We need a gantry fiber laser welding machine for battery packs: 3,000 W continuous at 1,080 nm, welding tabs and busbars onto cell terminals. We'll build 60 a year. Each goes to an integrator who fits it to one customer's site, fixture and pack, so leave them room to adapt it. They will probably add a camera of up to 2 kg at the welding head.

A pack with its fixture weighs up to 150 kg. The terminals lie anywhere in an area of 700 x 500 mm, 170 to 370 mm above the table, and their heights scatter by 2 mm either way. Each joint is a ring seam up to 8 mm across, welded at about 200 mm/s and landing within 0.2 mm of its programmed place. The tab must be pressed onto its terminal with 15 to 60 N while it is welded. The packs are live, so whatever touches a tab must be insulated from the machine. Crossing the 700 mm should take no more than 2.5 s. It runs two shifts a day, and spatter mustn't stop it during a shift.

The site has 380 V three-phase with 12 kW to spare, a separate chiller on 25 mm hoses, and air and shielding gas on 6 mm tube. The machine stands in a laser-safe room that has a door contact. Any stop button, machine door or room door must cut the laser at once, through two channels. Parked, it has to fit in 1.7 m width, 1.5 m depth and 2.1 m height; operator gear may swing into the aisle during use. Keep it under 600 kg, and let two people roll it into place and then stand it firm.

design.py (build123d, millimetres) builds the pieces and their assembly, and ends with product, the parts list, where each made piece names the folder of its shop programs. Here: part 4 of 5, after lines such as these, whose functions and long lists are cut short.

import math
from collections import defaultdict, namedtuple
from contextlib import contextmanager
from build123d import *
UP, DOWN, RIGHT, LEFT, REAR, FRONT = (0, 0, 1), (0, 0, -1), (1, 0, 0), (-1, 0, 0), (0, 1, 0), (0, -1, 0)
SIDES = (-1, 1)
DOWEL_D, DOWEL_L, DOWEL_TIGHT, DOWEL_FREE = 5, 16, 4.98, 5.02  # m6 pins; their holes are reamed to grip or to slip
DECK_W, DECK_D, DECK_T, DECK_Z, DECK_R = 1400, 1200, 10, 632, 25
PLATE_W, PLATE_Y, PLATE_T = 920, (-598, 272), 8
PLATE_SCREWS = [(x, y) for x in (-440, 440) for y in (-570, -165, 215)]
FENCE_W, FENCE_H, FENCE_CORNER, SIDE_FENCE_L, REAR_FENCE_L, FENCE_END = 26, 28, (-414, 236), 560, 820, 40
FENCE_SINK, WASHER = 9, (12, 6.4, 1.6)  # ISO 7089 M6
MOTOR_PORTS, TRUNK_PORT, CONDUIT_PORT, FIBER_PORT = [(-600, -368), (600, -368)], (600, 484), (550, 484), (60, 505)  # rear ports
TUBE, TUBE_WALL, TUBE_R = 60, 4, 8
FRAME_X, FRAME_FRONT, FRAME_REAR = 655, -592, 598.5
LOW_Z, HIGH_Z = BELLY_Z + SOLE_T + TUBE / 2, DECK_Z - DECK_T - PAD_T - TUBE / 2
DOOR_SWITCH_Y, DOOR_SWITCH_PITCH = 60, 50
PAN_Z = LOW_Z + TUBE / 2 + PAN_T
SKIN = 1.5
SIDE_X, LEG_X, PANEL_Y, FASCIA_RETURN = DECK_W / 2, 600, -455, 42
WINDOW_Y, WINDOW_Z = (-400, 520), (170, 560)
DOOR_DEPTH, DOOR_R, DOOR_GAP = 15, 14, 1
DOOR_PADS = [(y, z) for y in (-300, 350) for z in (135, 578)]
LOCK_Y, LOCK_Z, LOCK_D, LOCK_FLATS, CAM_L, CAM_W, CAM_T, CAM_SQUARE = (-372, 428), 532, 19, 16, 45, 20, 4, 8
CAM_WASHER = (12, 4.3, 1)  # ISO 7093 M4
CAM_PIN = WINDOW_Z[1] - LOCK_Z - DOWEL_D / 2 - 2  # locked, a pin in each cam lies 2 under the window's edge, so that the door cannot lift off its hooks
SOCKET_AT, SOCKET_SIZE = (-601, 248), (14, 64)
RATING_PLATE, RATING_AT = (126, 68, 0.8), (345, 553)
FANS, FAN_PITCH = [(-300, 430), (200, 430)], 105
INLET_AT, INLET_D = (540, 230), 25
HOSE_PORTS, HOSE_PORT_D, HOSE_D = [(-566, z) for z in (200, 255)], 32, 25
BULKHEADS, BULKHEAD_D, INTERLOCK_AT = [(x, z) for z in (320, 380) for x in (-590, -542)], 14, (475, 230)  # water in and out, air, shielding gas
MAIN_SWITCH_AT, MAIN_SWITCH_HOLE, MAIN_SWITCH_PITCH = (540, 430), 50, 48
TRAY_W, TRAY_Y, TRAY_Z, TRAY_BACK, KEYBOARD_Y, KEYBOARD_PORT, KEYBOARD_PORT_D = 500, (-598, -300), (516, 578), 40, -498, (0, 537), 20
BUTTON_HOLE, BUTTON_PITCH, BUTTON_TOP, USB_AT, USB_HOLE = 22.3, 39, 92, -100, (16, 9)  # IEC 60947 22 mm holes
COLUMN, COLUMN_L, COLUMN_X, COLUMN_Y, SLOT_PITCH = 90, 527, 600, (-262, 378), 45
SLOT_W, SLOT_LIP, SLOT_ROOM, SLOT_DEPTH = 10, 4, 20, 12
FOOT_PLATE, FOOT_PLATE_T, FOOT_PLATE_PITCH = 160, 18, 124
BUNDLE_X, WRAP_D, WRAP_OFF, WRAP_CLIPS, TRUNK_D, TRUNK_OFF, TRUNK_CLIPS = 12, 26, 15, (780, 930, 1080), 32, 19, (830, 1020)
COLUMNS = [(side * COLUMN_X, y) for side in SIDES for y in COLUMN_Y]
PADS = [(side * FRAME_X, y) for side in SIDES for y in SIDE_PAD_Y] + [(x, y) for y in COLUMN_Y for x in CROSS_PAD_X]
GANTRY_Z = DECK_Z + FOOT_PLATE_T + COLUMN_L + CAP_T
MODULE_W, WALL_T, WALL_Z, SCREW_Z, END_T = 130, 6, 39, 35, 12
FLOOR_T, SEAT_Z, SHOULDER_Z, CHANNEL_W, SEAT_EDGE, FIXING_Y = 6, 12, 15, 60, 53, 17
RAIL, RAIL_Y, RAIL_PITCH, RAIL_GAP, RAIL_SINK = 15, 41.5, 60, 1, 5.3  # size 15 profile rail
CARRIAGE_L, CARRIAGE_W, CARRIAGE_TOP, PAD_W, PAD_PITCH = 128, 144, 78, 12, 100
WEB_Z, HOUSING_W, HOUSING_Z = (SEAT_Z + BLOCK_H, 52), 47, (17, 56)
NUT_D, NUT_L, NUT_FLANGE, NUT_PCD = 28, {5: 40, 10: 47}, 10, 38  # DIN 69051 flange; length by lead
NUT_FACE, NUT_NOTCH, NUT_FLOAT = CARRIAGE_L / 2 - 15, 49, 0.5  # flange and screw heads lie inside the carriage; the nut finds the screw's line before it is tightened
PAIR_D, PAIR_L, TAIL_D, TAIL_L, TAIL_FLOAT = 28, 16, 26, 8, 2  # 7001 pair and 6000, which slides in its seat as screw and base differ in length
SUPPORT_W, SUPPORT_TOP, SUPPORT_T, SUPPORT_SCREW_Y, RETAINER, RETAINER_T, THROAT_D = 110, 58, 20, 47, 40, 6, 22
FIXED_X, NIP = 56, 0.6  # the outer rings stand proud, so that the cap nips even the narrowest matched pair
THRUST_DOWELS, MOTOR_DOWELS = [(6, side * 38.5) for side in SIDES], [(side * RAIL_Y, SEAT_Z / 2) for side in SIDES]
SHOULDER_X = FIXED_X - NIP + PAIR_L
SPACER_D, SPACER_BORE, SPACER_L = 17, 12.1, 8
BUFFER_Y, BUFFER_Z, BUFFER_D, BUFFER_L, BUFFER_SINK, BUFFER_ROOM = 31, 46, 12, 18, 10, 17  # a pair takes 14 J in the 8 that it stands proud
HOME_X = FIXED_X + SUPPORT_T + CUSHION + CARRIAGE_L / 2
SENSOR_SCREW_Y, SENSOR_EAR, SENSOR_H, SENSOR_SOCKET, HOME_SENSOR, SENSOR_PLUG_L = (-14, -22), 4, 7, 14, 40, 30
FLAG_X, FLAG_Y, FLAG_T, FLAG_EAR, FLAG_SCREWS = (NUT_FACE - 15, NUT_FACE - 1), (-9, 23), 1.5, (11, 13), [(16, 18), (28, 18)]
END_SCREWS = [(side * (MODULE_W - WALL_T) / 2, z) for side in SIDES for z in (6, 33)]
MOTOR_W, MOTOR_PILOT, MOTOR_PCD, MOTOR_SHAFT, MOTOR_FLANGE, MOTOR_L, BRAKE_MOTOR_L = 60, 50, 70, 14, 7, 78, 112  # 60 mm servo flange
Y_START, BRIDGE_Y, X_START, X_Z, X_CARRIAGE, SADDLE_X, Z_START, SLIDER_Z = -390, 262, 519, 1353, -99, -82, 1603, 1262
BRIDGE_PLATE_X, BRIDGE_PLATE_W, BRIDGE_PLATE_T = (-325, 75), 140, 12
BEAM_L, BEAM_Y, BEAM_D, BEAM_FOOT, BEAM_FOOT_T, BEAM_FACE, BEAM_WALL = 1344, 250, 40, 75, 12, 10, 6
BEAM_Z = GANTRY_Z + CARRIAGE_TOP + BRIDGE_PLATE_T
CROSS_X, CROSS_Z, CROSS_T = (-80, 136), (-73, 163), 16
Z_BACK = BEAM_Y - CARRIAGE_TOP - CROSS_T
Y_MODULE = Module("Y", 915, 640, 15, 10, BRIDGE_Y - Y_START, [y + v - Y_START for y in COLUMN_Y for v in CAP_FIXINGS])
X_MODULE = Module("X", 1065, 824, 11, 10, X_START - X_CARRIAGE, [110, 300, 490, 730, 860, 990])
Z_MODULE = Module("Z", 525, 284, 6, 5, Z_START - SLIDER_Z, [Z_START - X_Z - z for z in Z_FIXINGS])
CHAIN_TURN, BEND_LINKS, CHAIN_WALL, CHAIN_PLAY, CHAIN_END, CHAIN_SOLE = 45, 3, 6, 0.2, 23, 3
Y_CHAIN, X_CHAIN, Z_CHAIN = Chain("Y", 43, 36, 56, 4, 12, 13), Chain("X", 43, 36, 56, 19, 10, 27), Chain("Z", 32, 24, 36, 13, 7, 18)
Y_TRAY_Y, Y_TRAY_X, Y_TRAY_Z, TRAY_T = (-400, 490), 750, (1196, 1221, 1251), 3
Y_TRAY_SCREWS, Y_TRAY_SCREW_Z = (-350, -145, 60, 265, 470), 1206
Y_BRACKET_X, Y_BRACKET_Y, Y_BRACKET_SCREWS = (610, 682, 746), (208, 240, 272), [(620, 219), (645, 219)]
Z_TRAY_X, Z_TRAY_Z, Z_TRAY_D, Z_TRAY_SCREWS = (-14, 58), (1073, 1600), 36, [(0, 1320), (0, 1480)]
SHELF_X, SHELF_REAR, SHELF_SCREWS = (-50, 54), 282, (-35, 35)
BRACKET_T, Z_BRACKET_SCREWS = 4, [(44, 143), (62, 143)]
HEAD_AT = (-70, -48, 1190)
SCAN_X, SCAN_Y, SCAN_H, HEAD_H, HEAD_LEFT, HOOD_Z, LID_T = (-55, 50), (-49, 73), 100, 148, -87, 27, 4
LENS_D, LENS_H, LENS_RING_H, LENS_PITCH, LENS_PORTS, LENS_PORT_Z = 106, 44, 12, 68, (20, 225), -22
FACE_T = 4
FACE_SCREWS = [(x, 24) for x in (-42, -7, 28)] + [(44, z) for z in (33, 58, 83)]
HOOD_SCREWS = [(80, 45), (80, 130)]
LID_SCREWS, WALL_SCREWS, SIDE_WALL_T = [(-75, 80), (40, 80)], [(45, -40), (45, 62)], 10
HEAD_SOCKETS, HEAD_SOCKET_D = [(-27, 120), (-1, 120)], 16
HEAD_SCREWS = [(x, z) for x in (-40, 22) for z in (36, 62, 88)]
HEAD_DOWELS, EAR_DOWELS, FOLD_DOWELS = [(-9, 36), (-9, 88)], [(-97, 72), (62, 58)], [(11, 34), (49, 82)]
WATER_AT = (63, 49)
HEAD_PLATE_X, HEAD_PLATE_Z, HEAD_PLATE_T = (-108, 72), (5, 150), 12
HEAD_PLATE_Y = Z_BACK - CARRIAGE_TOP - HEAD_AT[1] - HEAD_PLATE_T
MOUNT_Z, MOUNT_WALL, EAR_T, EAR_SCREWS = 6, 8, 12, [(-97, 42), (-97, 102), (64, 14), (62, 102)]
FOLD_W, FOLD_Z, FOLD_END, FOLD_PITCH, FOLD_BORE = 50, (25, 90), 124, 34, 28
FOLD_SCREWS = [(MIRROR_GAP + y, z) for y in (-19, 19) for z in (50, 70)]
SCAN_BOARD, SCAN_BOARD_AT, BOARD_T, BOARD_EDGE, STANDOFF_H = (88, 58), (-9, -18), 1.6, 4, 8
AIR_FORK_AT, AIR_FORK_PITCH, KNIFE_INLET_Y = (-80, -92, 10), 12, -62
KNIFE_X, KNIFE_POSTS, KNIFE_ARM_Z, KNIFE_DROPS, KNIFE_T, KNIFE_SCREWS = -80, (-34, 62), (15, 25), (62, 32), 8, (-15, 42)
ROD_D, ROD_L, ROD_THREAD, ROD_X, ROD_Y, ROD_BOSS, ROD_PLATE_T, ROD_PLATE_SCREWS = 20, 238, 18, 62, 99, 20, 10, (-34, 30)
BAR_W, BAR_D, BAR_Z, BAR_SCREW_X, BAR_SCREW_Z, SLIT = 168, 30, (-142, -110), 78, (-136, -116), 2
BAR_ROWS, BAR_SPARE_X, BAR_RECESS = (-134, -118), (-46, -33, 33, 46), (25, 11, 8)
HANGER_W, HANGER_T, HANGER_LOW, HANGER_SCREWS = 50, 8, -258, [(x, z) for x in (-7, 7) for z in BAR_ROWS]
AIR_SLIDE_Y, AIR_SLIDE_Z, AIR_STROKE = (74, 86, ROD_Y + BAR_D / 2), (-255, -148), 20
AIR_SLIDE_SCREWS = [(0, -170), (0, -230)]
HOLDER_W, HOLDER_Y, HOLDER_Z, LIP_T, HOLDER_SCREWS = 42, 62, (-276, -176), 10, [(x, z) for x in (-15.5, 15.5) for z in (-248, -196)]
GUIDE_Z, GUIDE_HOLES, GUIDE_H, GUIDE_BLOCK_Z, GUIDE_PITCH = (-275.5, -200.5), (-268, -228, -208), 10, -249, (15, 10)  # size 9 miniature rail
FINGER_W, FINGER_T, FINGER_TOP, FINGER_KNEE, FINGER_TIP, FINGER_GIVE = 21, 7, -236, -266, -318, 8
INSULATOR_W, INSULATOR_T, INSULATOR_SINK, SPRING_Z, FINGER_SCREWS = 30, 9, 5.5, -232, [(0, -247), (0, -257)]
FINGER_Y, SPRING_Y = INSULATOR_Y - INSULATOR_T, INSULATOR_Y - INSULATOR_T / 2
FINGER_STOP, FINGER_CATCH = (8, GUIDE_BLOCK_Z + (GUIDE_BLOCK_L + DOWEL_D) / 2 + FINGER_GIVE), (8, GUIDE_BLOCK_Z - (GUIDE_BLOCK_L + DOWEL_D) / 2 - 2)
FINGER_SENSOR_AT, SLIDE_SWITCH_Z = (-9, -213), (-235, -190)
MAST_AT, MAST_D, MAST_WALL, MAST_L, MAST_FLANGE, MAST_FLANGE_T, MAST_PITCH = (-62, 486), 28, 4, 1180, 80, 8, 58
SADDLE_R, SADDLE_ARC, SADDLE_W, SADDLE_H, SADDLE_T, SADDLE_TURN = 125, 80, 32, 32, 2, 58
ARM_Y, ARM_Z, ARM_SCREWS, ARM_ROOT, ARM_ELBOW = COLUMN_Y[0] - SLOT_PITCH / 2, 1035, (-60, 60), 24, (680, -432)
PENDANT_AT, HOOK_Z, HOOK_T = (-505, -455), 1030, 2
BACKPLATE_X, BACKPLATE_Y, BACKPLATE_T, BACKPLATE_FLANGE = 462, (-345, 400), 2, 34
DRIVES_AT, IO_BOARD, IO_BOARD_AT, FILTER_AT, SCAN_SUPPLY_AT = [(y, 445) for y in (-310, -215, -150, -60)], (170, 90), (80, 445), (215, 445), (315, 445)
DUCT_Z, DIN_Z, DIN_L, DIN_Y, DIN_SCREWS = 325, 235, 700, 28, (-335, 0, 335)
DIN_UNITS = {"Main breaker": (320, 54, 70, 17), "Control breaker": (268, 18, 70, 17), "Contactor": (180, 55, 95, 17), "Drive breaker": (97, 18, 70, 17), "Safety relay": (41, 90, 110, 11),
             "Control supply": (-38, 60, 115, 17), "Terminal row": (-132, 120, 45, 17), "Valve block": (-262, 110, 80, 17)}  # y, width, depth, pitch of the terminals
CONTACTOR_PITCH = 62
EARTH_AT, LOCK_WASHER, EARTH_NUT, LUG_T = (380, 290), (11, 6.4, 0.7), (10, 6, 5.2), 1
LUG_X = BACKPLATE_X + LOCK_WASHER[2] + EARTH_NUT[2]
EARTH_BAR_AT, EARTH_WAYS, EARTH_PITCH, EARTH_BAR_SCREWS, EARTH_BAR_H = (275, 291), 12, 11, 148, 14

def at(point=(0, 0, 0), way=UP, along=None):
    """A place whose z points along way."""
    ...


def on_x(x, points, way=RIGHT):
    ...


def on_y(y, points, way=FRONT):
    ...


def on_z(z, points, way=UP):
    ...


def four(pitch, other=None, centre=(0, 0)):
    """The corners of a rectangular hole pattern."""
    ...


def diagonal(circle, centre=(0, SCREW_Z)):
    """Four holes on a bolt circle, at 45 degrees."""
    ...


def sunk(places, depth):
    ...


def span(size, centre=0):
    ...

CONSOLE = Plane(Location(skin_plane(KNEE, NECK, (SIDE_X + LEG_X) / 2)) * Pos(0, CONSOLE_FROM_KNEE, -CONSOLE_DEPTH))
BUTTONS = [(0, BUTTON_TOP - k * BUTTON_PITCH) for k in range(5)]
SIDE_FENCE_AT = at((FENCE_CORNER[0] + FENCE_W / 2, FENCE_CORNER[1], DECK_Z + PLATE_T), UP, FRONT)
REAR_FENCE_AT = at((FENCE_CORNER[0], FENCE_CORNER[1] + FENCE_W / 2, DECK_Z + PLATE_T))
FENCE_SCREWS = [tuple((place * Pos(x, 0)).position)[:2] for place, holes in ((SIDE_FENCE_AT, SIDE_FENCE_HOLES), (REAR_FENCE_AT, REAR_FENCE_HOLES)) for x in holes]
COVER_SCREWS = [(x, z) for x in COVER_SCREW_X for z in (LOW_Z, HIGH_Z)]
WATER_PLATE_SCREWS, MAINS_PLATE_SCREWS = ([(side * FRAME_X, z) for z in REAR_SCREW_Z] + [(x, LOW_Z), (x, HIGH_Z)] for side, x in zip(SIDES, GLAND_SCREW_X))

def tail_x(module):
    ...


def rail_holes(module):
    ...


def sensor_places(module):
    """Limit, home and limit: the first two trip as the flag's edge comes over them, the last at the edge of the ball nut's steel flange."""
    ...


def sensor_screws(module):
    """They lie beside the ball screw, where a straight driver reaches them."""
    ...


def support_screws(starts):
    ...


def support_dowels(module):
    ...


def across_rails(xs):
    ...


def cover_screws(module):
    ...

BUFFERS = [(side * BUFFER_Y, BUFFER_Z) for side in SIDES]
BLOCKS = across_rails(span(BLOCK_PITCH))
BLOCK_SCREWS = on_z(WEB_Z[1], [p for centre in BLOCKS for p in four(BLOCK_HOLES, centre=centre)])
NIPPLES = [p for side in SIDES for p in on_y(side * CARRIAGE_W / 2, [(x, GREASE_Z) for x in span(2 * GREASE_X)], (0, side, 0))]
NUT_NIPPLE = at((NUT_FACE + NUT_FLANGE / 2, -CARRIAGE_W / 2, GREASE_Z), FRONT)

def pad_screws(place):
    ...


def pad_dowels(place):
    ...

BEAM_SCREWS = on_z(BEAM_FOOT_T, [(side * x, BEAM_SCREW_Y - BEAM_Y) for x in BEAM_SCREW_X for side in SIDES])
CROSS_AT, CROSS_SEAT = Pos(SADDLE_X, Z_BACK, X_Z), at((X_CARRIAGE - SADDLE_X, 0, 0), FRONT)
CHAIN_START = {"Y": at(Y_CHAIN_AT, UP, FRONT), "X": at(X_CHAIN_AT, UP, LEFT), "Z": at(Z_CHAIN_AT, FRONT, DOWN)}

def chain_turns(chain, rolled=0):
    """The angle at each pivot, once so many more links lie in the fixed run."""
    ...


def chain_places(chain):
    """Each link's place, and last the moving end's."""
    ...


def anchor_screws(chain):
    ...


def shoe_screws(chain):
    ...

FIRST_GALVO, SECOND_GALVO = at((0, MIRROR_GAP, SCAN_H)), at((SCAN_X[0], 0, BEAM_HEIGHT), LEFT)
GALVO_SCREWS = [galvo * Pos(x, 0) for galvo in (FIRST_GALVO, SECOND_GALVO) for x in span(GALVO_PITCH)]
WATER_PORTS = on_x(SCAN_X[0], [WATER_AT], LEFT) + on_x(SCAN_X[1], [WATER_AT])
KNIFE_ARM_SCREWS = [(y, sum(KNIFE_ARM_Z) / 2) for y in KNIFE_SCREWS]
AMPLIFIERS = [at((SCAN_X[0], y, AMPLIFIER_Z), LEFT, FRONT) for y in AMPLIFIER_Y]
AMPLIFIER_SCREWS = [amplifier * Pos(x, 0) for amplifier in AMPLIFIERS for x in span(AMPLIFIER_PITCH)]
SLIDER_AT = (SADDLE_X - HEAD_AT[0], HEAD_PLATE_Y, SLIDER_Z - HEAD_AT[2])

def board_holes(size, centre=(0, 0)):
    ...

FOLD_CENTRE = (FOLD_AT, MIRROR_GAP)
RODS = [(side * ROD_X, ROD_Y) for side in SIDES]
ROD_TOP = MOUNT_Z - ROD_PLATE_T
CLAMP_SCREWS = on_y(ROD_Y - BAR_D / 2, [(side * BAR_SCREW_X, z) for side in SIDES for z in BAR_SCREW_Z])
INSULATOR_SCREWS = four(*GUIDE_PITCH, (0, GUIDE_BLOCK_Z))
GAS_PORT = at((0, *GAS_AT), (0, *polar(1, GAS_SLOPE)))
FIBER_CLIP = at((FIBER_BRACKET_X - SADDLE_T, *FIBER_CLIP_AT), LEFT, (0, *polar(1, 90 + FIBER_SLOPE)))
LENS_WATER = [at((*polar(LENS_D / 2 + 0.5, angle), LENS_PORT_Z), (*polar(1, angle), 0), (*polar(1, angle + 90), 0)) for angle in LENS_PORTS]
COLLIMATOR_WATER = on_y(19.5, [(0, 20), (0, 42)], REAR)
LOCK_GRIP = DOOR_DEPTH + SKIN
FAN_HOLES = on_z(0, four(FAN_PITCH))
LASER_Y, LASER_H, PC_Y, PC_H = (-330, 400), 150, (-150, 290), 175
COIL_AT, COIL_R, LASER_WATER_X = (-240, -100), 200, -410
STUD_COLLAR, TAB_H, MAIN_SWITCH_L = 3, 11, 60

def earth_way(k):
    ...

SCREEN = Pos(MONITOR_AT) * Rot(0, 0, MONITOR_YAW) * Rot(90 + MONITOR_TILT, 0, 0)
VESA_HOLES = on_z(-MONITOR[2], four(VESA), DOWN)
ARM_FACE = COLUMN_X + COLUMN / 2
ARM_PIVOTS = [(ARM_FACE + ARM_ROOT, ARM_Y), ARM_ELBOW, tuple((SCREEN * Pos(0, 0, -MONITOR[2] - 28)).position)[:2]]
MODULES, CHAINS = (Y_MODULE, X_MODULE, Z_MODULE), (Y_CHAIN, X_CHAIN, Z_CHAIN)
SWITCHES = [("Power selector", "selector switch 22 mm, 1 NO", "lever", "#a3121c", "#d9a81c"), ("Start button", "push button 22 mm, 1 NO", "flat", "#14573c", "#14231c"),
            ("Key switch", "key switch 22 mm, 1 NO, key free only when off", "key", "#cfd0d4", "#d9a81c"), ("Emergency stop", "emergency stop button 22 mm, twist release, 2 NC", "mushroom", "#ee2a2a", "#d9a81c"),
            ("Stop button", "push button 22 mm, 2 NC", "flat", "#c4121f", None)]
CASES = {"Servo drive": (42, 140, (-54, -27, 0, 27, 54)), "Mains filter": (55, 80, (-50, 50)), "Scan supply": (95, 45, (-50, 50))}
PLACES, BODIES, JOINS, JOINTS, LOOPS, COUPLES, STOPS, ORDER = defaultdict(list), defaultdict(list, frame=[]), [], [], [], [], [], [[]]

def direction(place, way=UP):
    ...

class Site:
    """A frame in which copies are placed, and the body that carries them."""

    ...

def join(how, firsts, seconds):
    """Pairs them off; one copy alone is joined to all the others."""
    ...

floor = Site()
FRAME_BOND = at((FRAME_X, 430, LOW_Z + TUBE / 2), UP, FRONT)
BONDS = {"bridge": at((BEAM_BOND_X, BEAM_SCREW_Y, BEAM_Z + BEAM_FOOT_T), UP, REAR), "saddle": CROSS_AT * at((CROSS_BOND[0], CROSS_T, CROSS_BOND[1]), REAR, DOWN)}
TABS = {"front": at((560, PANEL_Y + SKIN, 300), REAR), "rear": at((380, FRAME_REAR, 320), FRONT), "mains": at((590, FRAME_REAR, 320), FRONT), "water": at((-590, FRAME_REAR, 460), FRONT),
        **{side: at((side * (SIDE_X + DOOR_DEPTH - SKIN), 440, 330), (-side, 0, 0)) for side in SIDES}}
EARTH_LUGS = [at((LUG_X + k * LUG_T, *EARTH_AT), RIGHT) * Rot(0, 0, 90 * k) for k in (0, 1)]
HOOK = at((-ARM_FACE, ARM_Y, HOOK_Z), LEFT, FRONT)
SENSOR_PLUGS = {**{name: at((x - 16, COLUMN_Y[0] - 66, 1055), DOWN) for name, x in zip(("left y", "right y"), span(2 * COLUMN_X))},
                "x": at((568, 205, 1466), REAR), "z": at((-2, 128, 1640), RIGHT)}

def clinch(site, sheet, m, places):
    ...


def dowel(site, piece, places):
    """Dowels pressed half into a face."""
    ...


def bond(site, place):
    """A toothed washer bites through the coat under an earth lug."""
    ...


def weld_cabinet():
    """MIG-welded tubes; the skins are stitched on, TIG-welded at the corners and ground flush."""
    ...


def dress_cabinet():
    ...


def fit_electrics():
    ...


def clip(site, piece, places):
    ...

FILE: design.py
def close_rear():
    outside = FRAME_REAR + SKIN

    def through(piece, nut, points):
        floor.put(piece, on_y(outside, points, REAR))
        floor.put(nut, on_y(FRAME_REAR, points))

    with floor.group("mains plate", REAR, 80):
        plate = floor.put("Mains plate", [Pos(0, outside)])
        join("weld", floor.put("Earth tab", [TABS["mains"]]), plate)
        corners = four(MAIN_SWITCH_PITCH, centre=MAIN_SWITCH_AT)
        clinch(floor, plate, 4, on_y(FRAME_REAR, corners))
        floor.unit(["Main switch", "Main switch knob"], *on_y(outside, [MAIN_SWITCH_AT], REAR), travel=80)
        floor.screws("Button", 4, 8, on_y(outside + 4, corners, REAR))
        through("Mains gland", "Gland nut", [INLET_AT])
        through("Interlock gland", "Interlock nut", [INTERLOCK_AT])
    with floor.group("water plate", REAR, 80):
        plate = floor.put("Water plate", [Pos(0, outside)])
        join("weld", floor.put("Earth tab", [TABS["water"]]), plate)
        through("Bulkhead", "Bulkhead nut", BULKHEADS)
        through("Hose port", "Hose port nut", HOSE_PORTS)
    with floor.group("rear panel", REAR):
        rear = floor.put("Rear panel", [Pos(0, outside)])
        join("weld", floor.put("Earth tab", [TABS["rear"]]), rear)
        fans = on_y(FRAME_REAR, FANS, REAR)
        floor.put("Fan", fans, FRONT)
        floor.screws("Button", 4, 10, [fan * hole for fan in fans for hole in sunk(FAN_HOLES, -SKIN)])
    floor.screws("Button", 4, 8, on_y(outside, MAINS_PLATE_SCREWS + WATER_PLATE_SCREWS + COVER_SCREWS, REAR))


def fit_board(site, piece, place, size):
    holes = [place * Pos(x, y) for x, y in board_holes(size)]
    site.put("Board standoff", holes)
    site.put(piece, [place * Pos(0, 0, STANDOFF_H)])
    site.screws("Button", 3, 6, sunk(holes, -STANDOFF_H - BOARD_T))


def hang_doors():
    for side, hand in zip(SIDES, ("Left", "Right")):
        switch = Pos(side * FRAME_X, DOOR_SWITCH_Y, LOW_Z + TUBE / 2) * Rot(0, 0, 90 - 90 * side)
        floor.put("Door switch", [switch])
        floor.screws("Button", 4, 10, [switch * Pos(0, y, 5) for y in span(DOOR_SWITCH_PITCH)])
        door, face, lift = Site(f"{hand.lower()} door"), side * (SIDE_X + DOOR_DEPTH), tuple(Vector(side, 0, 1).normalized())
        locks = {f"{hand.lower()} {end} lock": at((face, y, LOCK_Z), (side, 0, 0), (0, side, 0)) for end, y in zip(("front", "rear"), LOCK_Y)}
        with door.group(door.body, lift, 70):
            leaf = door.put(f"{hand} door")
            hooks = [Pos(side * SIDE_X, y, WINDOW_Z[0]) * Rot(0, 0, 90 - 90 * side) for y in (WINDOW_Y[0] + 42, WINDOW_Y[1] - 42)]
            join("weld", door.put("Door hook", hooks, (-side, 0, 0)), leaf)  # spot welds
            join("glue", door.put("Door magnet", [at((face - side * SKIN, DOOR_SWITCH_Y, LOW_Z + TUBE / 2 + 48), (-side, 0, 0))]), leaf)
            join("weld", door.put("Earth tab", [TABS[side]]), leaf)
            join("glue", door.put("Door pad", on_x(face - side * SKIN, DOOR_PADS, (-side, 0, 0))), leaf)
            if side > 0:
                join("glue", door.put("Rating plate", on_x(face, [RATING_AT])), leaf)
            for name, lock in locks.items():
                door.unit(["Lock barrel", "Lock plug"], lock, bodies={"Lock plug": name})
            door.put("Lock barrel nut", [lock * at((0, 0, -SKIN), DOWN) for lock in locks.values()])
        floor.joint(door.body, "slide", door.body, at((face, 0, LOCK_Z), lift, REAR), (0, 400), comes_out=True, holds_by="hand", after={name: 90 for name in locks})
        for name, lock in locks.items():
            inside = [(-9 * side, 0, 0), (0, 14 if "front" in name else 45, 0), (0, 0, -40), (-105 * side, 0, 0), (0, 0, 200)]
            cam = Site(name, lock * Pos(0, 0, -LOCK_GRIP))
            with cam.group(f"{name} cam", travel=inside):
                tongue = cam.put("Lock cam")
                join("press", cam.put("Dowel", [Pos(0, CAM_PIN, -CAM_T)]), tongue)
            back = [at((0, 0, -LOCK_GRIP - CAM_T), DOWN)]
            Site(name, lock).put("Cam washer", back, travel=inside)
            Site(name, lock).screws("Button", 4, 8, sunk(back, -CAM_WASHER[2]), inside)
            door.joint(name, "hinge", name, at(lock.position, LEFT if "front" in name else RIGHT), (0, 90))


def raise_columns():
    deck = floor.put("Deck", [Pos(0, 0, DECK_Z)])
    floor.screws("Countersunk", 8, 20, on_z(DECK_Z, PADS))
    for piece, ports in (("Deck grommet", [*MOTOR_PORTS, TRUNK_PORT]), ("Conduit grommet", [CONDUIT_PORT]), ("Fiber bushing", [FIBER_PORT])):
        join("snap", floor.put(piece, on_z(DECK_Z, ports)), deck)
    for k, (x, y) in enumerate(COLUMNS):
        column = Site(frame=Pos(x, y, DECK_Z))
        with column.group(f"column {k + 1}"):
            profile = column.put("Column", [Pos(0, 0, FOOT_PLATE_T)])
            column.put("Foot plate", way=DOWN)
            column.screws("Cap", 8, 30, on_z(9, four(SLOT_PITCH), DOWN))
            if (x, y) == (COLUMN_X, COLUMN_Y[0]):
                floor.put("Slot nut", on_x(ARM_FACE - SLOT_LIP, [(ARM_Y, ARM_Z + z) for z in ARM_SCREWS]), UP, 240)
            elif y == COLUMN_Y[0]:
                floor.put("Slot nut", sunk([HOOK], SLOT_LIP), UP, 240)
            column.put("Cap plate", [Pos(0, 0, FOOT_PLATE_T + COLUMN_L)])
            column.screws("Countersunk", 8, 30, on_z(GANTRY_Z - DECK_Z, four(SLOT_PITCH)))
        column.screws("Cap", 8, 30, on_z(FOOT_PLATE_T - 9, four(FOOT_PLATE_PITCH)))
        if y < 0:
            join("snap", floor.put("Wrap clip", on_y(y - COLUMN / 2, [(x + BUNDLE_X, z) for z in WRAP_CLIPS])), profile)
        elif x > 0:
            join("snap", floor.put("Trunk clip", on_y(y + COLUMN / 2, [(x + BUNDLE_X, z) for z in TRUNK_CLIPS], REAR)), profile)


MOTORS = defaultdict(list)


def build_module(module, name, site, moving, sockets):
    """Builds a module on the bench, screws it down and covers it; sockets is the way that the motor's plugs face in the module's frame."""
    slider, rotor = Site(moving, site.frame * Pos(module.carriage, 0)), Site(f"{name} screw", site.frame)
    axis, tail, length = module.name.lower(), tail_x(module), module.length

    def on_axis(x, way=RIGHT):
        return at((x, 0, SCREW_Z), way)

    with site.group(f"{name} module"):
        base = site.put(f"{module.name} base")
        site.put(f"{module.name} rail", on_z(SEAT_Z, across_rails([0])))
        site.screws("Cap", 4, 20, on_z(SEAT_Z + RAIL - RAIL_SINK, across_rails(rail_holes(module))))
        site.put("Proximity sensor", on_z(FLOOR_T, sensor_places(module)))
        site.screws("Cap", 3, 8, on_z(FLOOR_T + SENSOR_EAR, sensor_screws(module)))
        slider.put("Guide block", on_z(SEAT_Z, BLOCKS), RIGHT, length - module.carriage + CARRIAGE_L)
        with slider.group(f"{name} carriage"):
            carriage = slider.put("Carriage")
            dowel(slider, carriage, pad_dowels(Pos(0, 0, CARRIAGE_TOP)))
            pair = [slider.copy(f"{module.name} ball nut", on_axis(NUT_FACE)), rotor.copy(f"{module.name} ball screw", on_axis(SHOULDER_X))]
            site.step(pair, RIGHT, module.carriage + CARRIAGE_L)
            slider.screws("Cap", 5, 20, on_x(NUT_FACE + NUT_FLANGE, diagonal(NUT_PCD)))  # tightened last, with the carriage at the fixed bearing
            slider.put("Grease nipple", NIPPLES)
            slider.put("Long nipple", [NUT_NIPPLE], travel=70)
            slider.put("Limit flag", [Pos(0, 0, HOUSING_Z[0] - FLAG_T)], DOWN)
            slider.screws("Button", 3, 6, on_z(HOUSING_Z[0] - FLAG_T, FLAG_SCREWS, DOWN))
        slider.screws("Cap", 4, 12, sunk(BLOCK_SCREWS, 4))
        with site.group(f"{name} fixed bearing", LEFT):
            site.put("Fixed block", [Pos(FIXED_X, 0)])
            rings = site.unit(["Fixed bearing outer", "Fixed bearing inner"], on_axis(FIXED_X - NIP), LEFT, bodies={"Fixed bearing inner": rotor.body})
            site.put("Bearing cap", [on_axis(FIXED_X - NIP, LEFT)])
            site.screws("Cap", 4, 14, on_x(FIXED_X - NIP - RETAINER_T, diagonal(RETAINER), LEFT))
            near = site.put("Long buffer", on_x(FIXED_X + SUPPORT_T - BUFFER_SINK, BUFFERS))
        rotor.put("Bearing spacer", [on_axis(FIXED_X - NIP, LEFT)], travel=70)
        rotor.put("Lock nut", [on_axis(FIXED_X - NIP - SPACER_L, LEFT)], travel=70)
        rings = rings + site.unit(["Tail bearing outer", "Tail bearing inner"], on_axis(tail), bodies={"Tail bearing inner": rotor.body})
        join("press", rings[1::2], pair[1:])  # k5 journals, drawn at nominal size
        rotor.put("Circlip", [on_axis(tail + TAIL_L)])
        with site.group(f"{name} tail block", RIGHT):
            site.put("Tail block", [Pos(tail, 0)])
            far = site.put("Long buffer", on_x(tail + BUFFER_SINK, BUFFERS, LEFT))
        site.screws("Cap", 6, 50, on_z(SUPPORT_TOP - 7, support_screws([FIXED_X, tail])))
        join("press", site.put("Dowel", on_z(SEAT_Z - DOWEL_L / 2, support_dowels(module)), DOWN), base)
        dowel(site, base, on_x(0, MOTOR_DOWELS, LEFT))
        coupling = rotor.put("Coupling", [on_axis(2)], LEFT)
        site.put("Motor plate", [Pos(-END_T / 2, 0)], LEFT)
        site.put("End plate", [Pos(length + END_T / 2, 0)], RIGHT)
        heads = on_x(-END_T, END_SCREWS, LEFT)
        if module is Z_MODULE:
            Site(site.body).put("Fiber bracket")
            heads[:2] = sunk(heads[:2], -SADDLE_T)
        site.screws("Cap", 3, 20, heads + on_x(length + END_T, END_SCREWS))
        case, shaft = ("Brake servo motor", "Brake servo shaft") if module is Z_MODULE else ("Servo motor", "Servo shaft")
        flange_at = at((-END_T, 0, SCREW_Z), LEFT, tuple(Vector(LEFT).cross(Vector(sockets))))
        motor = site.unit([case, shaft], flange_at, bodies={shaft: rotor.body})
        site.screws("Cap", 5, 16, on_x(-END_T - MOTOR_FLANGE, diagonal(MOTOR_PCD), LEFT))
        join("clamp", coupling * 2, [pair[1], motor[1]])  # each hub's own screw is reached from above, with the cover off
    site.screws("Cap", 6, 16, on_z(FLOOR_T, [(x, side * FIXING_Y) for x in module.fixings for side in SIDES]))
    site.put(f"{module.name} cover")
    site.screws("Button", 4, 10, cover_screws(module))
    limits = (HOME_X - module.carriage, HOME_X + module.stroke - module.carriage)
    if not MOTORS[axis]:  # both Y modules make one axis: the controller keeps their motors in step
        site.joint(axis, "slide", moving, on_axis(module.carriage), limits)
        STOPS.extend({"joint": axis, "at": limit, "between": [carriage[0], buffers[0]]} for limit, buffers in zip(limits, (near, far)))
    site.joint(rotor.body, "hinge", rotor.body, on_axis(SHOULDER_X))
    COUPLES.append({"follows": rotor.body, "drive": axis, "ratio": -360 / module.lead, "between": pair[::-1], "unit": True})
    MOTORS[axis].append(motor)


def mount_on_carriage(site, piece, place, face, t):
    site.put(piece, [place], direction(face))
    site.screws("Cap", 5, 16, sunk(pad_screws(face), t - 6))


bridge, saddle, head = Site("bridge"), Site("saddle"), Site("head", Pos(HEAD_AT))
Y_SITES = [Site(frame=at((side * COLUMN_X, Y_START, GANTRY_Z), UP, REAR)) for side in SIDES]
X_SITE, Z_SITE = Site("bridge", at((X_START, BEAM_Y, X_Z), FRONT, LEFT)), Site("saddle", at((SADDLE_X, Z_BACK, Z_START), FRONT, DOWN))
CHAIN_SITES = {"Y": (floor, bridge), "X": (bridge, saddle), "Z": (saddle, Site("head"))}


def under_tray(chain):
    return [p * at((0, 0, -TRAY_T), DOWN) for p in anchor_screws(chain)]


def build_gantry():
    for hand, site in zip(("left", "right"), Y_SITES):
        build_module(Y_MODULE, f"{hand} y", site, "bridge", DOWN)
    for side in SIDES:
        place = Pos(side * COLUMN_X, BRIDGE_Y, BEAM_Z - BRIDGE_PLATE_T) * Rot(0, 0, 90 - 90 * side)
        mount_on_carriage(bridge, "Bridge plate", place, place * at((0, 0, BRIDGE_PLATE_T), UP, REAR), BRIDGE_PLATE_T)
    beam = Pos(0, BEAM_Y, BEAM_Z)
    bridge.put("Bridge beam", [beam])
    bridge.screws("Cap", 8, 25, [beam * p for p in BEAM_SCREWS])
    build_module(X_MODULE, "x", X_SITE, "saddle", UP)
    mount_on_carriage(saddle, "Cross plate", CROSS_AT, CROSS_AT * CROSS_SEAT, CROSS_T)
    for site in (bridge, saddle):
        site.screws("Cap", 6, 12, bond(site, BONDS[site.body]))
    build_module(Z_MODULE, "z", Z_SITE, "head", DOWN)
    clip(saddle, "Fiber clip", [FIBER_CLIP])
    with floor.group("y tray", RIGHT):
        clinch(floor, floor.put("Y chain tray"), 4, under_tray(Y_CHAIN))
    floor.screws("Button", 4, 8, on_x(COLUMN_X + MODULE_W / 2 + TRAY_T, [(y, Y_TRAY_SCREW_Z) for y in Y_TRAY_SCREWS]))
    bridge.put("Y chain bracket")
    bridge.screws("Button", 5, 12, on_z(BEAM_Z + BRACKET_T, Y_BRACKET_SCREWS))
    saddle.put("X chain shelf")
    saddle.screws("Button", 5, 12, on_z(X_Z + CROSS_Z[1] + BRACKET_T, [(x, Z_BACK + CROSS_T / 2) for x in SHELF_SCREWS]))
    with saddle.group("z tray", RIGHT):
        clinch(saddle, saddle.put("Z chain tray"), 4, under_tray(Z_CHAIN))
    saddle.screws("Button", 4, 10, on_y(Z_BACK - TRAY_T, Z_TRAY_SCREWS))
    with head.group("head plate", FRONT):
        dowel(head, head.put("Head plate"), on_y(HEAD_PLATE_Y, EAR_DOWELS))
        head.put("Z chain bracket", way=REAR)
        head.screws("Button", 4, 10, on_y(HEAD_PLATE_Y + HEAD_PLATE_T + BRACKET_T, Z_BRACKET_SCREWS, REAR))
    head.screws("Cap", 5, 16, sunk(pad_screws(at(SLIDER_AT, FRONT, DOWN)), HEAD_PLATE_T - 6))


def link_body(chain, k):
    return f"{chain.name.lower()} link {k + 1}"


def lay_chain(chain, fixed, moving):
    """Each link turns 45 degrees one way."""
    *links, end = chain_places(chain)
    fixed.put(f"{chain.name} chain anchor", [CHAIN_START[chain.name]])
    fixed.screws("Button", 4, 8, sunk(anchor_screws(chain), -CHAIN_SOLE))
    last = fixed
    for k, (place, turn) in enumerate(zip(links, chain_turns(chain))):
        link = Site(link_body(chain, k))
        ORDER[-1].append({"put": [link.copy(f"{chain.name} chain {part}", place) for part in ("link", "pivots")], "in_place": "opened"})
        last.joint(link.body, "hinge", link.body, place * at(way=FRONT), (-turn, CHAIN_TURN - turn), limp=True)
        last = link
    ORDER[-1].append({"put": [moving.copy(f"{chain.name} chain {part}", end) for part in ("shoe", "pivots")], "in_place": "opened"})
    LOOPS.append({"between": [last.body, moving.body], "at": tuple(end.position), "axis": direction(end, FRONT)})
    moving.screws("Button", 4, 8, sunk(shoe_screws(chain), -CHAIN_SOLE))


def build_head():
    with head.group("scan head", FRONT):
        dowel(head, head.put("Scan block"), on_x(SCAN_X[1], FOLD_DOWELS) + on_y(SCAN_Y[1], HEAD_DOWELS, REAR))
        # Each galvo is turned in its seat until the pilot beam stands in the finger's hole; the scan card's field table takes out the rest
        for axis, galvo, turn in (("X", FIRST_GALVO, 45), ("Y", SECOND_GALVO, 135)):
            body = f"{axis.lower()} mirror"
            MOTORS[body].append(head.step([head.copy(f"{axis} galvo", galvo), head.copy(f"{axis} mirror", galvo * Rot(0, 0, turn), body)], direction(galvo), 80))
            head.joint(body, "hinge", body, galvo, (-10, 10))  # the 120 mm field takes 6.8 degrees each way
        head.put("Galvo amplifier", AMPLIFIERS)
        head.screws("Cap", 3, 10, sunk(GALVO_SCREWS + AMPLIFIER_SCREWS, -3))
        head.put("Tube fitting", WATER_PORTS[:1])
        fit_board(head, "Scan board", Pos(*SCAN_BOARD_AT, SCAN_H), SCAN_BOARD)
        head.put("Head mount", way=REAR)
        head.screws("Cap", 5, 16, on_y(SCAN_Y[1] + MOUNT_WALL, HEAD_SCREWS, REAR))
        head.put("Knife arm", way=LEFT)
        head.screws("Cap", 4, 45, on_x(KNIFE_X - 10, KNIFE_ARM_SCREWS, LEFT))
        with head.group("socket wall"):
            head.put("Socket wall")
            head.put("Head gland", on_x(SCAN_X[1], HEAD_SOCKETS))
        hood = head.put("Head cover", way=tuple(Vector(-1, -1, 0).normalized()))
        join("snap", head.put("Tube grommet", on_x(HEAD_LEFT, [WATER_AT], LEFT)), hood)
        head.screws("Button", 3, 6, on_x(HEAD_LEFT, HOOD_SCREWS, LEFT))
        head.put("Head lid", [Pos(0, 0, HEAD_H)])
        head.screws("Button", 4, 10, on_z(HEAD_H + LID_T, LID_SCREWS))
        head.screws("Cap", 4, 60, on_z(HEAD_H + LID_T, WALL_SCREWS))
        head.put("Lens ring", way=DOWN)
        head.screws("Cap", 3, 16, on_z(4 - LENS_RING_H, four(LENS_PITCH), DOWN))
        head.unit(["Field lens", "Lens glass"], way=DOWN)
        head.put("Tube elbow", LENS_WATER)
    head.screws("Cap", 6, 20, on_y(HEAD_PLATE_Y - EAR_T, EAR_SCREWS))
    head.put("Tube fitting", WATER_PORTS[1:])
    head.put("Face plate", [at((0, SCAN_Y[0] - SKIN, 0), FRONT)])
    head.screws("Countersunk", 3, 12, on_y(SCAN_Y[0] - SKIN - FACE_T, FACE_SCREWS))
    head.put("Fold block", way=RIGHT)
    head.screws("Cap", 4, 50, on_x(FOLD_END - 32, FOLD_SCREWS), 100)
    under, over = at((*FOLD_CENTRE, FOLD_Z[0]), DOWN), at((*FOLD_CENTRE, FOLD_Z[1]))
    head.put("Fold mirror", [under])
    head.screws("Cap", 3, 10, [under * Pos(x, y, 4) for x, y in four(FOLD_PITCH)])
    head.unit(["Collimator mount", "Collimator", "Fiber plug", "Fiber boot"], over)
    head.screws("Cap", 3, 16, [over * Pos(x, y, 10) for x, y in four(FOLD_PITCH)])
    head.put("Tube fitting", [over * port for port in COLLIMATOR_WATER], travel=20)
    z = KNIFE_ARM_Z[0]
    for post, drop in zip(("Long post", "Short post"), KNIFE_DROPS):
        head.put(post, on_z(z, [(KNIFE_X, y) for y in KNIFE_POSTS], DOWN))
        z -= drop + KNIFE_T
        head.put("Air knife", [Pos(KNIFE_X, 0, z)], DOWN)
    head.screws("Button", 4, 16, on_z(z, [(KNIFE_X, y) for y in KNIFE_POSTS], DOWN))
    head.put("Air fork", [Pos(AIR_FORK_AT)], FRONT)

def hang_finger():
    """Finger and focus work 147 to 419 over the plate: low cells stand in a fixture, or take a longer lens, with the clamp bar slid down its rods."""
    press, finger = Site("press", head.frame), Site("finger", head.frame)
    with head.group("rods", DOWN):
        head.put("Rod plate")
        rods = head.put("Rod", on_z(ROD_TOP, RODS), DOWN)
        head.screws("Countersunk", 8, 25, on_z(MOUNT_Z, RODS))
    head.screws("Cap", 6, 20, on_z(ROD_TOP, [(x, ROD_Y) for x in ROD_PLATE_SCREWS], DOWN), ROD_L + 30)
    with head.group("hold-down", DOWN, 160):
        bar = head.put("Clamp bar")
        head.put("Hanger plate", [Pos(0, AIR_SLIDE_Y[2])], REAR)
        head.screws("Cap", 5, 30, on_y(ROD_Y - BAR_D / 2 + BAR_RECESS[2], HANGER_SCREWS))
        MOTORS["press"].append(head.unit(["Air slide", "Air table", "Slide sensors"], way=FRONT, bodies={"Air table": "press"})[:2])
        head.screws("Countersunk", 5, 16, on_y(AIR_SLIDE_Y[2] + HANGER_T, AIR_SLIDE_SCREWS, REAR))
        holder = press.put("Finger holder", way=FRONT)
        pins = dowel(press, holder, on_y(HOLDER_Y, [FINGER_STOP, FINGER_CATCH]))  # the lower one keeps the block on its rail
        press.screws("Cap", 4, 14, on_y(HOLDER_Y + 5, HOLDER_SCREWS))
        press.unit(["Finger rail", "Finger block"], way=FRONT, bodies={"Finger block": "finger"})
        press.screws("Cap", 3, 10, on_y(HOLDER_Y - 3, [(0, z) for z in GUIDE_HOLES]))
        press.put("Finger sensor", on_y(HOLDER_Y, [FINGER_SENSOR_AT]))
        press.screws("Cap", 3, 10, on_y(HOLDER_Y - 3, [FINGER_SENSOR_AT]))
        finger.put("Finger insulator", way=FRONT)
        finger.screws("Cap", 3, 6, on_y(FINGER_Y + INSULATOR_SINK, INSULATOR_SCREWS))
        press.put("Finger spring", [Pos(0, SPRING_Y, SPRING_Z)], FRONT)
        finger.put("Shoulder screw", [Pos(0, SPRING_Y, SPRING_Z)], travel=70)
        finger.put("Finger", way=FRONT)
        finger.screws("Cap", 4, 14, on_y(FINGER_Y - FINGER_T, FINGER_SCREWS))
        finger.put("Gas barb", [GAS_PORT], travel=20)
    head.screws("Cap", 4, 25, sunk(CLAMP_SCREWS, 5))
    join("clamp", bar * 2, rods)
    head.joint("press", "slide", "press", Pos(0, AIR_SLIDE_Y[1], AIR_SLIDE_Z[0]), (0, AIR_STROKE))
    press.joint("finger", "slide", "finger", Pos(0, HOLDER_Y, GUIDE_BLOCK_Z), (0, FINGER_GIVE))
    STOPS.append({"joint": "finger", "at": 0, "between": ["Shoulder screw-1", "Finger holder-1"]})
    STOPS.append({"joint": "finger", "at": FINGER_GIVE, "between": ["Finger block-1", pins[0]]})


SADDLE = Pos(*MAST_AT, DECK_Z + MAST_FLANGE_T + MAST_L + SADDLE_R - math.sqrt(SADDLE_R ** 2 - MAST_D ** 2 / 4)) * Rot(0, 0, SADDLE_TURN)


def on_saddle(angle):
    return SADDLE * Pos(0, 0, -SADDLE_R) * Rot(0, angle, 0) * Pos(0, 0, SADDLE_R)


def furnish():
    floor.put("Work plate", [Pos(0, 0, DECK_Z)], FRONT, 920)
    floor.screws("Countersunk", 6, 16, on_z(DECK_Z + PLATE_T, PLATE_SCREWS))
    floor.put("Rear fence", [REAR_FENCE_AT])
    floor.put("Side fence", [SIDE_FENCE_AT])
    seats = on_z(DECK_Z + PLATE_T + FENCE_H - FENCE_SINK, FENCE_SCREWS)
    floor.put("Washer", seats)
    floor.screws("Cap", 6, 40, sunk(seats, -WASHER[2]))
    with floor.group("mast"):
        foot = floor.put("Mast flange", [Pos(*MAST_AT, DECK_Z)])
        mast = floor.put("Mast", [Pos(*MAST_AT, DECK_Z + MAST_FLANGE_T)])
        arc = floor.put("Saddle floor", [SADDLE])
        join("weld", foot + arc, mast)
        join("weld", floor.put("Saddle cheek", [SADDLE * Pos(0, y) for y in span(SADDLE_W + SADDLE_T)]), arc)
    floor.screws("Cap", 6, 16, on_z(DECK_Z + MAST_FLANGE_T, four(MAST_PITCH, centre=MAST_AT)))
    ties = [floor.copy("Cable tie", on_saddle(angle)) for angle in (-10, 10)]
    ORDER[-1].append({"put": ties, "in_place": "tied"})
    join("tie", ties, arc)
    screen = Site("monitor")
    with floor.group("monitor", tuple(Vector(1, -1, 0).normalized()), 200):
        arm = floor.unit(["Arm bracket", "Arm fork", "Arm head"], bodies={"Arm fork": "monitor arm", "Arm head": "monitor"})
        screen.unit(["Monitor", "Screen"], SCREEN)
        screen.screws("Button", 4, 10, [SCREEN * hole for hole in sunk(VESA_HOLES, -3)])
    floor.screws("Button", 6, 16, on_x(ARM_FACE + 5, [(ARM_Y, ARM_Z + z) for z in ARM_SCREWS]))
    # The monitor is swung out before the head works in the front right corner. Its hinges turn further than these working ranges, and it tilts
    floor.joint("monitor arm", "hinge", "monitor arm", Pos(*ARM_PIVOTS[0], ARM_Z), (0, 90), holds_by=arm[:2])
    Site("monitor arm").joint("monitor", "hinge", "monitor", Pos(*ARM_PIVOTS[1], ARM_Z), (0, 60), holds_by=arm[1:])
    join("rests", floor.unit(["Pendant", "Pendant wheel", "Pendant stop", "Pendant button"], Pos(*PENDANT_AT, DECK_Z))[:1], ["Deck-1"])
    floor.put("Pendant hook", [HOOK])
    floor.screws("Button", 6, 12, sunk([HOOK], -HOOK_T))
    for site, place in zip((floor, floor, bridge, saddle), SENSOR_PLUGS.values()):
        site.put("Sensor plug", [place], FRONT, 30)


weld_cabinet()
dress_cabinet()
fit_electrics()
close_rear()
hang_doors()
raise_columns()
build_gantry()
for chain in CHAINS:
    lay_chain(chain, *CHAIN_SITES[chain.name])
build_head()
hang_finger()
furnish()


# ---------------------------------------------------------------- cables and hoses
# A cable of several cores is drawn as one, and ends on the first of its terminals
CABLES, Stage = [], namedtuple("Stage", "body point way")
JACKET, CONTROL, PALE, BLUE, YELLOW = "black rubber", "#8d9096 plastic", "#e6e8ec plastic", "#2f6fc4 plastic", "#f7cf12 plastic"
LIVE, EARTH, PLUS = "#5b3a29 plastic", "#7fb53a plastic", "#c4121f plastic"
FREE = 0  # after a point: a free loop passes through it


def course(reach, *points):
    """Stages along corners, each rounded over reach or its own fourth number. A site among the points carries those that follow it."""
    site, marks, stages = floor, [], []
    for p in points:
        if isinstance(p, Site):
            site = p
        elif isinstance(p, Stage):
            marks.append((*p, FREE))
        else:
            marks.append((site.body, (site.frame * Pos(*tuple(p)[:3])).position, None, (*p, reach)[3]))
    marks = [m for m, last in zip(marks, [None] + marks) if not last or (m[1] - last[1]).length > 0.5]
    for k, (body, p, way, cut) in enumerate(marks):
        back, ahead = p - marks[max(k - 1, 0)][1], marks[min(k + 1, len(marks) - 1)][1] - p
        if way is not None or not back.length or not ahead.length:
            stages.append(Stage(body, p, (back + ahead).normalized() if way is None else way))
        elif cut == FREE:
            stages.append(Stage(body, p, (back.normalized() + ahead.normalized()).normalized()))
        else:
            shared = [0 < n < len(marks) - 1 and marks[n][2] is None for n in (k - 1, k + 1)]
            cut = min(cut, back.length / (1 + shared[0]), ahead.length / (1 + shared[1]))
            stages += [Stage(body, p + leg.normalized() * side * cut, leg.normalized()) for side, leg in zip(SIDES, (back, ahead))]
    return [s for s, last in zip(stages, [None] + stages) if not last or (s.point - last.point).length > 0.5]


def lane(stages, u, v, across=RIGHT):
    """A course beside another, as one strand of a bundle lies."""
    side, out = Vector(across), []
    for last, s in zip(stages[:1] + stages, stages):
        side -= (last.way + s.way) * side.dot(s.way) / (1 + last.way.dot(s.way))
        out.append(Stage(s.body, s.point + side * u + s.way.cross(side) * v, s.way))
    return out


def backward(stages):
    return [Stage(s.body, s.point, -s.way) for s in reversed(stages)]


def in_chain(chain, u, v):
    fixed, moving = (site.body for site in CHAIN_SITES[chain.name])
    *links, end = chain_places(chain)
    mouth = Pos(chain.height / 2 + CHAIN_END, 0)
    places = [(fixed, CHAIN_START[chain.name] * mouth.inverse()), *[(link_body(chain, k), link * Pos(chain.pitch / 2, 0)) for k, link in enumerate(links)], (moving, end * mouth)]
    return [Stage(body, (place * Pos(0, u, v)).position, Vector(direction(place, RIGHT))) for body, place in places]


def cable(d, finish, *points):
    CABLES.append({"d": d, "finish": finish, "through": [[s.body, [round(v, 1) for v in s.point], [round(v, 3) for v in s.way]] for s in course(3.5 * d, *points)]})


# Ends on the electrical panel: each runs from its terminal to the mouth of the duct
IO_PLUGS = {"left y": (-60, 36), "right y": (-36, 36), "x": (-12, 36), "z": (12, 36), "head": (36, 36), "pedal": (58, 36), "pressure": (68, 20), "safety": (68, 4), "computer": (-50, -35),
            "valves": (-6, -35), "brake": (16, -35), "fans": (36, -35), "supply": (58, -35)}
SCAN_PLUGS = {"supply": (-37, -10), "data": (36, 10), "x": (9, 22), "y": (-22, 22)}
RELAY_TERMINALS = {**{name: (k, 1) for k, name in enumerate(("plus", "minus", "emergency stop", "pendant", "stop", "left door", "room", "reset"))},
                   **{name: (k, -1) for k, name in enumerate(("feedback", "drives", "laser", "board", "scan in", "scan out", "right door", "coils"))}}
EARTHED = ("terminals", "control supply", "front", "bridge", "saddle", "water plate", "left door", "right door", "rear", "mains", "frame", "stud")
MAINS_IN, TORQUE_OFF, COMMAND, ENCODER, POWER = CASES["Servo drive"][2]
FRONT_WAY, REAR_WAY, LEG_WAY = -365, 440, 613
NEUTRAL, PE, DRIVE_FEED, CONTROL_FEED = 3, 4, 5, 6  # on the terminal row, after the three switched phases


def terminal(unit, pole, row, shift=0):
    y, width, depth, pitch = DIN_UNITS[unit]
    y, z = y + shift + pitch * (pole - (width // pitch - 1) / 2), DIN_Z + 33 * row
    return [(BACKPLATE_X + 0.7 * depth - 8, y, z), (BACKPLATE_X + max(depth, 60) + 12 + 10 * (row < 0), y, z)]


def relay(name):
    return terminal("Safety relay", *RELAY_TERMINALS[name])


def earth_bar(name):
    y, z = EARTH_BAR_AT
    return [(BACKPLATE_X + EARTH_BAR_H + x, y + earth_way(EARTHED.index(name)), z) for x in (-8, 42)]


def socket(case, centre, z, shift=0):
    x = BACKPLATE_X + CASES[case][1]
    return [(x - 6, centre[0] + shift, centre[1] + z), (x + 40 + z / 3, centre[0] + shift, centre[1] + z)]


def plug(name, pin=0):
    (u, v), x = IO_PLUGS[name], BACKPLATE_X + STANDOFF_H + BOARD_T
    return [(x + reach, IO_BOARD_AT[0] + u + 3.5 * pin, IO_BOARD_AT[1] + v) for reach in (10, 70 + v / 3)]


def duct(a, b):
    """From one end along the wiring duct to another; each cable takes the next free place in it."""
    x, z = BACKPLATE_X + 10 + 6 * (len(CABLES) % 5), DUCT_Z - 12 + 6 * (len(CABLES) // 5 % 5)
    ways = [[*end, (*tuple(end[-1])[:2], z), (x, tuple(end[-1])[1], z)] for end in (a, b)]
    near = abs(ways[0][-1][1] - ways[1][-1][1]) < 30
    return ways[0][:-1] + ways[1][-2::-1] if near else ways[0] + ways[1][::-1]


def behind(x, y, z):
    """An end that leaves the back of the laser or the computer."""
    return [(x, y, z), (x, REAR_WAY + 20, z)]


def from_leg(place, depth):
    """An end that leaves a switch or socket in a front leg, past the post."""
    start, out = (place * Pos(0, 0, -depth)).position, (place * Pos(0, 0, -depth - 28)).position
    x = math.copysign(LEG_WAY, start.X)
    return [start, out, (x, PANEL_Y - 15, min(out.Z, DUCT_Z - 40)), (x, FRONT_WAY, min(out.Z, DUCT_Z - 40))]


def on_lug(place):
    """An end in the sleeve of the earth lug at a place."""
    return [(place * Pos(0, y, LOCK_WASHER[2] + 3.3)).position for y in (-14, -34)]


def on_tab(name):
    return [(TABS[name] * Pos(0, 0, z)).position for z in (TAB_H, TAB_H + 30)]


def wire_earths():
    """Each conductor has a lug or a terminal of the earth bar to itself; a door's lead has slack, and pulls off its tab."""
    link = on_lug(EARTH_LUGS[1] * Pos(0, 0, -LOCK_WASHER[2]))
    cable(4.5, EARTH, *link, link[1] + (45, 0, 0), *earth_bar("stud")[::-1])
    stud = on_lug(FRAME_BOND * Pos(0, 0, STUD_COLLAR))
    cable(4.5, EARTH, *duct([*stud, stud[1] + (-25, 0, 25)], earth_bar("frame")))
    cable(4.5, EARTH, *duct(terminal("Terminal row", PE, 1), earth_bar("terminals")))
    cable(2.5, EARTH, *duct(terminal("Control supply", 2, -1), earth_bar("control supply")))
    cable(3.5, EARTH, *duct([*on_tab("front"), (560, FRONT_WAY, 300)], earth_bar("front")))
    for name in ("rear", "mains"):
        x, _, z = TABS[name].position
        cable(3.5, EARTH, *duct([*on_tab(name), (x, 500, z - 50, FREE), (x, REAR_WAY, z - 50)], earth_bar(name)))
    low = PAN_Z + 3
    cable(3.5, EARTH, *duct([*on_tab("water"), (-605, 500, 440), (-605, REAR_WAY - 6, low), (520, REAR_WAY - 6, low)], earth_bar("water plate")))
    for side, door in zip(SIDES, ("left door", "right door")):
        slack = [(side * 650, 470, 430, FREE), (side * 630, 500, 330, FREE), (side * 596, 500, low + 20), (side * 590, REAR_WAY, low), (530, REAR_WAY, low)]
        cable(3.5, EARTH, Site(door), *on_tab(side), floor, *duct(slack, earth_bar(door)))


def wire_safety():
    """Selector and key feed the safety relay. Only the green button resets it, and only while both contactors have dropped."""
    def switch(name, side):
        x, y = BUTTONS[[s[0] for s in SWITCHES].index(name)]
        return from_leg(Location(CONSOLE) * Pos(x + 5 * side, y), 37)

    def contactor(y, z):
        return [(BACKPLATE_X + x, y, DIN_Z + z) for x in (95, 128)]

    cable(2.5, PLUS, *duct(terminal("Control supply", 0, 1), switch("Power selector", -1)))
    cable(2.5, PLUS, *switch("Power selector", 1)[:2], *switch("Key switch", 1)[1::-1])
    cable(2.5, PLUS, *duct(switch("Key switch", -1), relay("plus")))
    cable(2.5, BLUE, *duct(terminal("Control supply", 1, 1), relay("minus")))
    first, second = span(CONTACTOR_PITCH, DIN_UNITS["Contactor"][0])
    cable(2.5, PLUS, *duct(relay("reset"), switch("Start button", -1)))
    cable(2.5, PLUS, *duct(switch("Start button", 1), contactor(second + 17, 12)))
    cable(2.5, PLUS, *contactor(second - 17, 12), *contactor(first + 17, 12)[::-1])
    cable(2.5, PLUS, *duct(contactor(first - 17, 12), relay("feedback")))
    for name, inlet in (("Emergency stop", "emergency stop"), ("Stop button", "stop")):
        for channel in SIDES:
            cable(3, PLUS, *duct(switch(name, channel), relay(inlet)))
    z = LOW_Z + TUBE / 2 + 45
    cable(4, CONTROL, (FRAME_X + 14, DOOR_SWITCH_Y, z), *relay("right door")[::-1])
    cable(4, CONTROL, *duct([(-FRAME_X - 14, DOOR_SWITCH_Y, z), (-560, DOOR_SWITCH_Y, z), (-560, FRONT_WAY, z)], relay("left door")))
    cable(6, CONTROL, *duct([(INTERLOCK_AT[0], y, INTERLOCK_AT[1]) for y in (FRAME_REAR + 60, REAR_WAY)], relay("room")))
    for y in (first, second):
        cable(3, CONTROL, *duct(relay("coils"), contactor(y, -12)))
    cable(5, CONTROL, *duct(relay("laser"), behind(-110, LASER_Y[1], 240)))
    cable(5, CONTROL, *duct(relay("board"), plug("safety")))
    cable(6, JACKET, *duct(terminal("Terminal row", CONTROL_FEED, -1), relay("scan in")))
    cable(6, JACKET, *duct(relay("scan out"), socket("Scan supply", SCAN_SUPPLY_AT, -50)))
    cable(5, CONTROL, *duct(relay("drives"), socket("Servo drive", DRIVES_AT[-1], TORQUE_OFF, 6)))
    for a, b in zip(DRIVES_AT, DRIVES_AT[1:]):
        cable(5, CONTROL, *socket("Servo drive", a, TORQUE_OFF, 6), *socket("Servo drive", b, TORQUE_OFF, -6)[::-1])


def wire_panel():
    first, second = span(CONTACTOR_PITCH)[::-1]
    inlet = (INLET_AT[0], FRAME_REAR - 30, INLET_AT[1])
    cable(16, JACKET, Vector(inlet) + (0, 90, 0), inlet)
    cores = [inlet, (inlet[0], REAR_WAY, inlet[2])]
    lug = [Vector(LUG_X + 3.3, *EARTH_AT) + offset for offset in ((0, 0, -14), (0, 0, -36))]
    cable(4.5, EARTH, *cores, (inlet[0] + 20, EARTH_AT[0], lug[-1].Z), *lug[::-1])
    filter_in, filter_out = (socket("Mains filter", FILTER_AT, z, 14) for z in CASES["Mains filter"][2])
    cable(4.5, BLUE, *duct(cores, filter_in))
    cable(4.5, BLUE, *duct(filter_out, terminal("Terminal row", NEUTRAL, 1)))
    for pole in range(3):
        filter_in, filter_out = (socket("Mains filter", FILTER_AT, z, 9 * pole - 14) for z in CASES["Mains filter"][2])
        switch_in, switch_out = ([(MAIN_SWITCH_AT[0] + 12 * (pole - 1), FRAME_REAR + SKIN - MAIN_SWITCH_L + y, z) for y in (8, -reach)] for z, reach in zip(span(24, MAIN_SWITCH_AT[1]), (16, 30)))
        cable(4.5, LIVE, inlet, (*switch_in[1][:2], inlet[2]), *switch_in[::-1])
        cable(4.5, LIVE, *duct(switch_out, terminal("Main breaker", pole, 1)))
        cable(4.5, LIVE, *duct(terminal("Main breaker", pole, -1), filter_in))
        cable(4.5, LIVE, *duct(filter_out, terminal("Contactor", pole, 1, second)))
        cable(4.5, LIVE, *terminal("Contactor", pole, -1, second), *terminal("Contactor", pole, -1, first)[::-1])
        cable(4.5, LIVE, *duct(terminal("Contactor", pole, 1, first), terminal("Terminal row", pole, 1)))
    low = PAN_Z + 12
    stripped = [(585, -80, low), (585, -110, low)]
    cable(14, JACKET, *behind(-60, LASER_Y[1], PAN_Z + 40), (585, REAR_WAY + 20, low), stripped[0])
    for pole, colour in enumerate((LIVE, LIVE, LIVE, BLUE, EARTH)):
        cable(4, colour, *stripped, *terminal("Terminal row", pole, -1)[::-1])
    cable(4.5, LIVE, *duct(terminal("Terminal row", 0, 1), terminal("Drive breaker", 0, 1)))
    cable(3.5, LIVE, *duct(terminal("Drive breaker", 0, -1), terminal("Terminal row", DRIVE_FEED, 1)))
    cable(4.5, LIVE, *duct(filter_out, terminal("Control breaker", 0, 1)))
    cable(2.5, LIVE, *duct(terminal("Control breaker", 0, -1), terminal("Terminal row", CONTROL_FEED, 1)))
    for k, drive in enumerate(DRIVES_AT):
        cable(7, JACKET, *duct(terminal("Terminal row", DRIVE_FEED, -1), socket("Servo drive", drive, MAINS_IN)))
        cable(6, CONTROL, *duct(behind(380 - 20 * k, PC_Y[1], 240), socket("Servo drive", drive, COMMAND)))
    unswitched = terminal("Terminal row", CONTROL_FEED, -1)
    cable(6, JACKET, *duct(unswitched, behind(110, PC_Y[1], 200)))
    cable(2.5, LIVE, *duct(unswitched, terminal("Control supply", 0, -1)))
    cable(2.5, BLUE, *duct(terminal("Terminal row", NEUTRAL, 1), terminal("Control supply", 1, -1)))
    for pole, colour in enumerate((PLUS, BLUE)):
        cable(2.5, colour, *duct(terminal("Control supply", pole, 1), plug("supply", pole - 0.5)))
    cable(7, CONTROL, *duct(plug("computer"), behind(260, PC_Y[1], 240)))
    cable(6, CONTROL, *behind(240, PC_Y[1], 270), *behind(-140, LASER_Y[1], 270)[::-1])
    cable(6, CONTROL, *duct(plug("valves"), terminal("Valve block", 4, 1)))
    cable(4, CONTROL, *duct(plug("pressure"), terminal("Valve block", 5, 1)))
    for side, (x, z) in zip(SIDES, FANS):
        y, z = FRAME_REAR - 12, z - 45 + 3 * side
        cable(4, JACKET, *duct([(x + 60, y, z), (x + 90, y, z), (x + 120, y - 25, z), (350, y - 25, z), (350, REAR_WAY, z)], plug("fans", side)))
    usb = from_leg(Location(CONSOLE) * Pos(0, USB_AT, SKIN), 22)
    cable(4, JACKET, *usb, (100, *usb[-1][1:]), (100, PC_Y[0] - 3, usb[-1][2]))
    cable(4, CONTROL, *duct(from_leg(at((-SIDE_X, *SOCKET_AT), LEFT), 24), plug("pedal")))
    x, z = KEYBOARD_PORT
    cable(3, JACKET, Site("drawer"), (x, KEYBOARD_Y + 67.5, TRAY_Z[0] + 13), (x, TRAY_Y[1] - 40, z), (x, TRAY_Y[1] + 30, z), floor, (20, -230, 500, FREE), (40, -200, 370, FREE), (70, -160, 350, FREE),
          (90, -120, 480, FREE), (130, -20, 360), (130, REAR_WAY + 20, 360), *behind(130, PC_Y[1], 290)[::-1])
    for x, z in HOSE_PORTS:
        y = (FRAME_REAR + LASER_Y[1]) / 2
        cable(HOSE_D, BLUE, (x, FRAME_REAR, z), (x, y, z), (LASER_WATER_X, y, z), (LASER_WATER_X, LASER_Y[1], z))
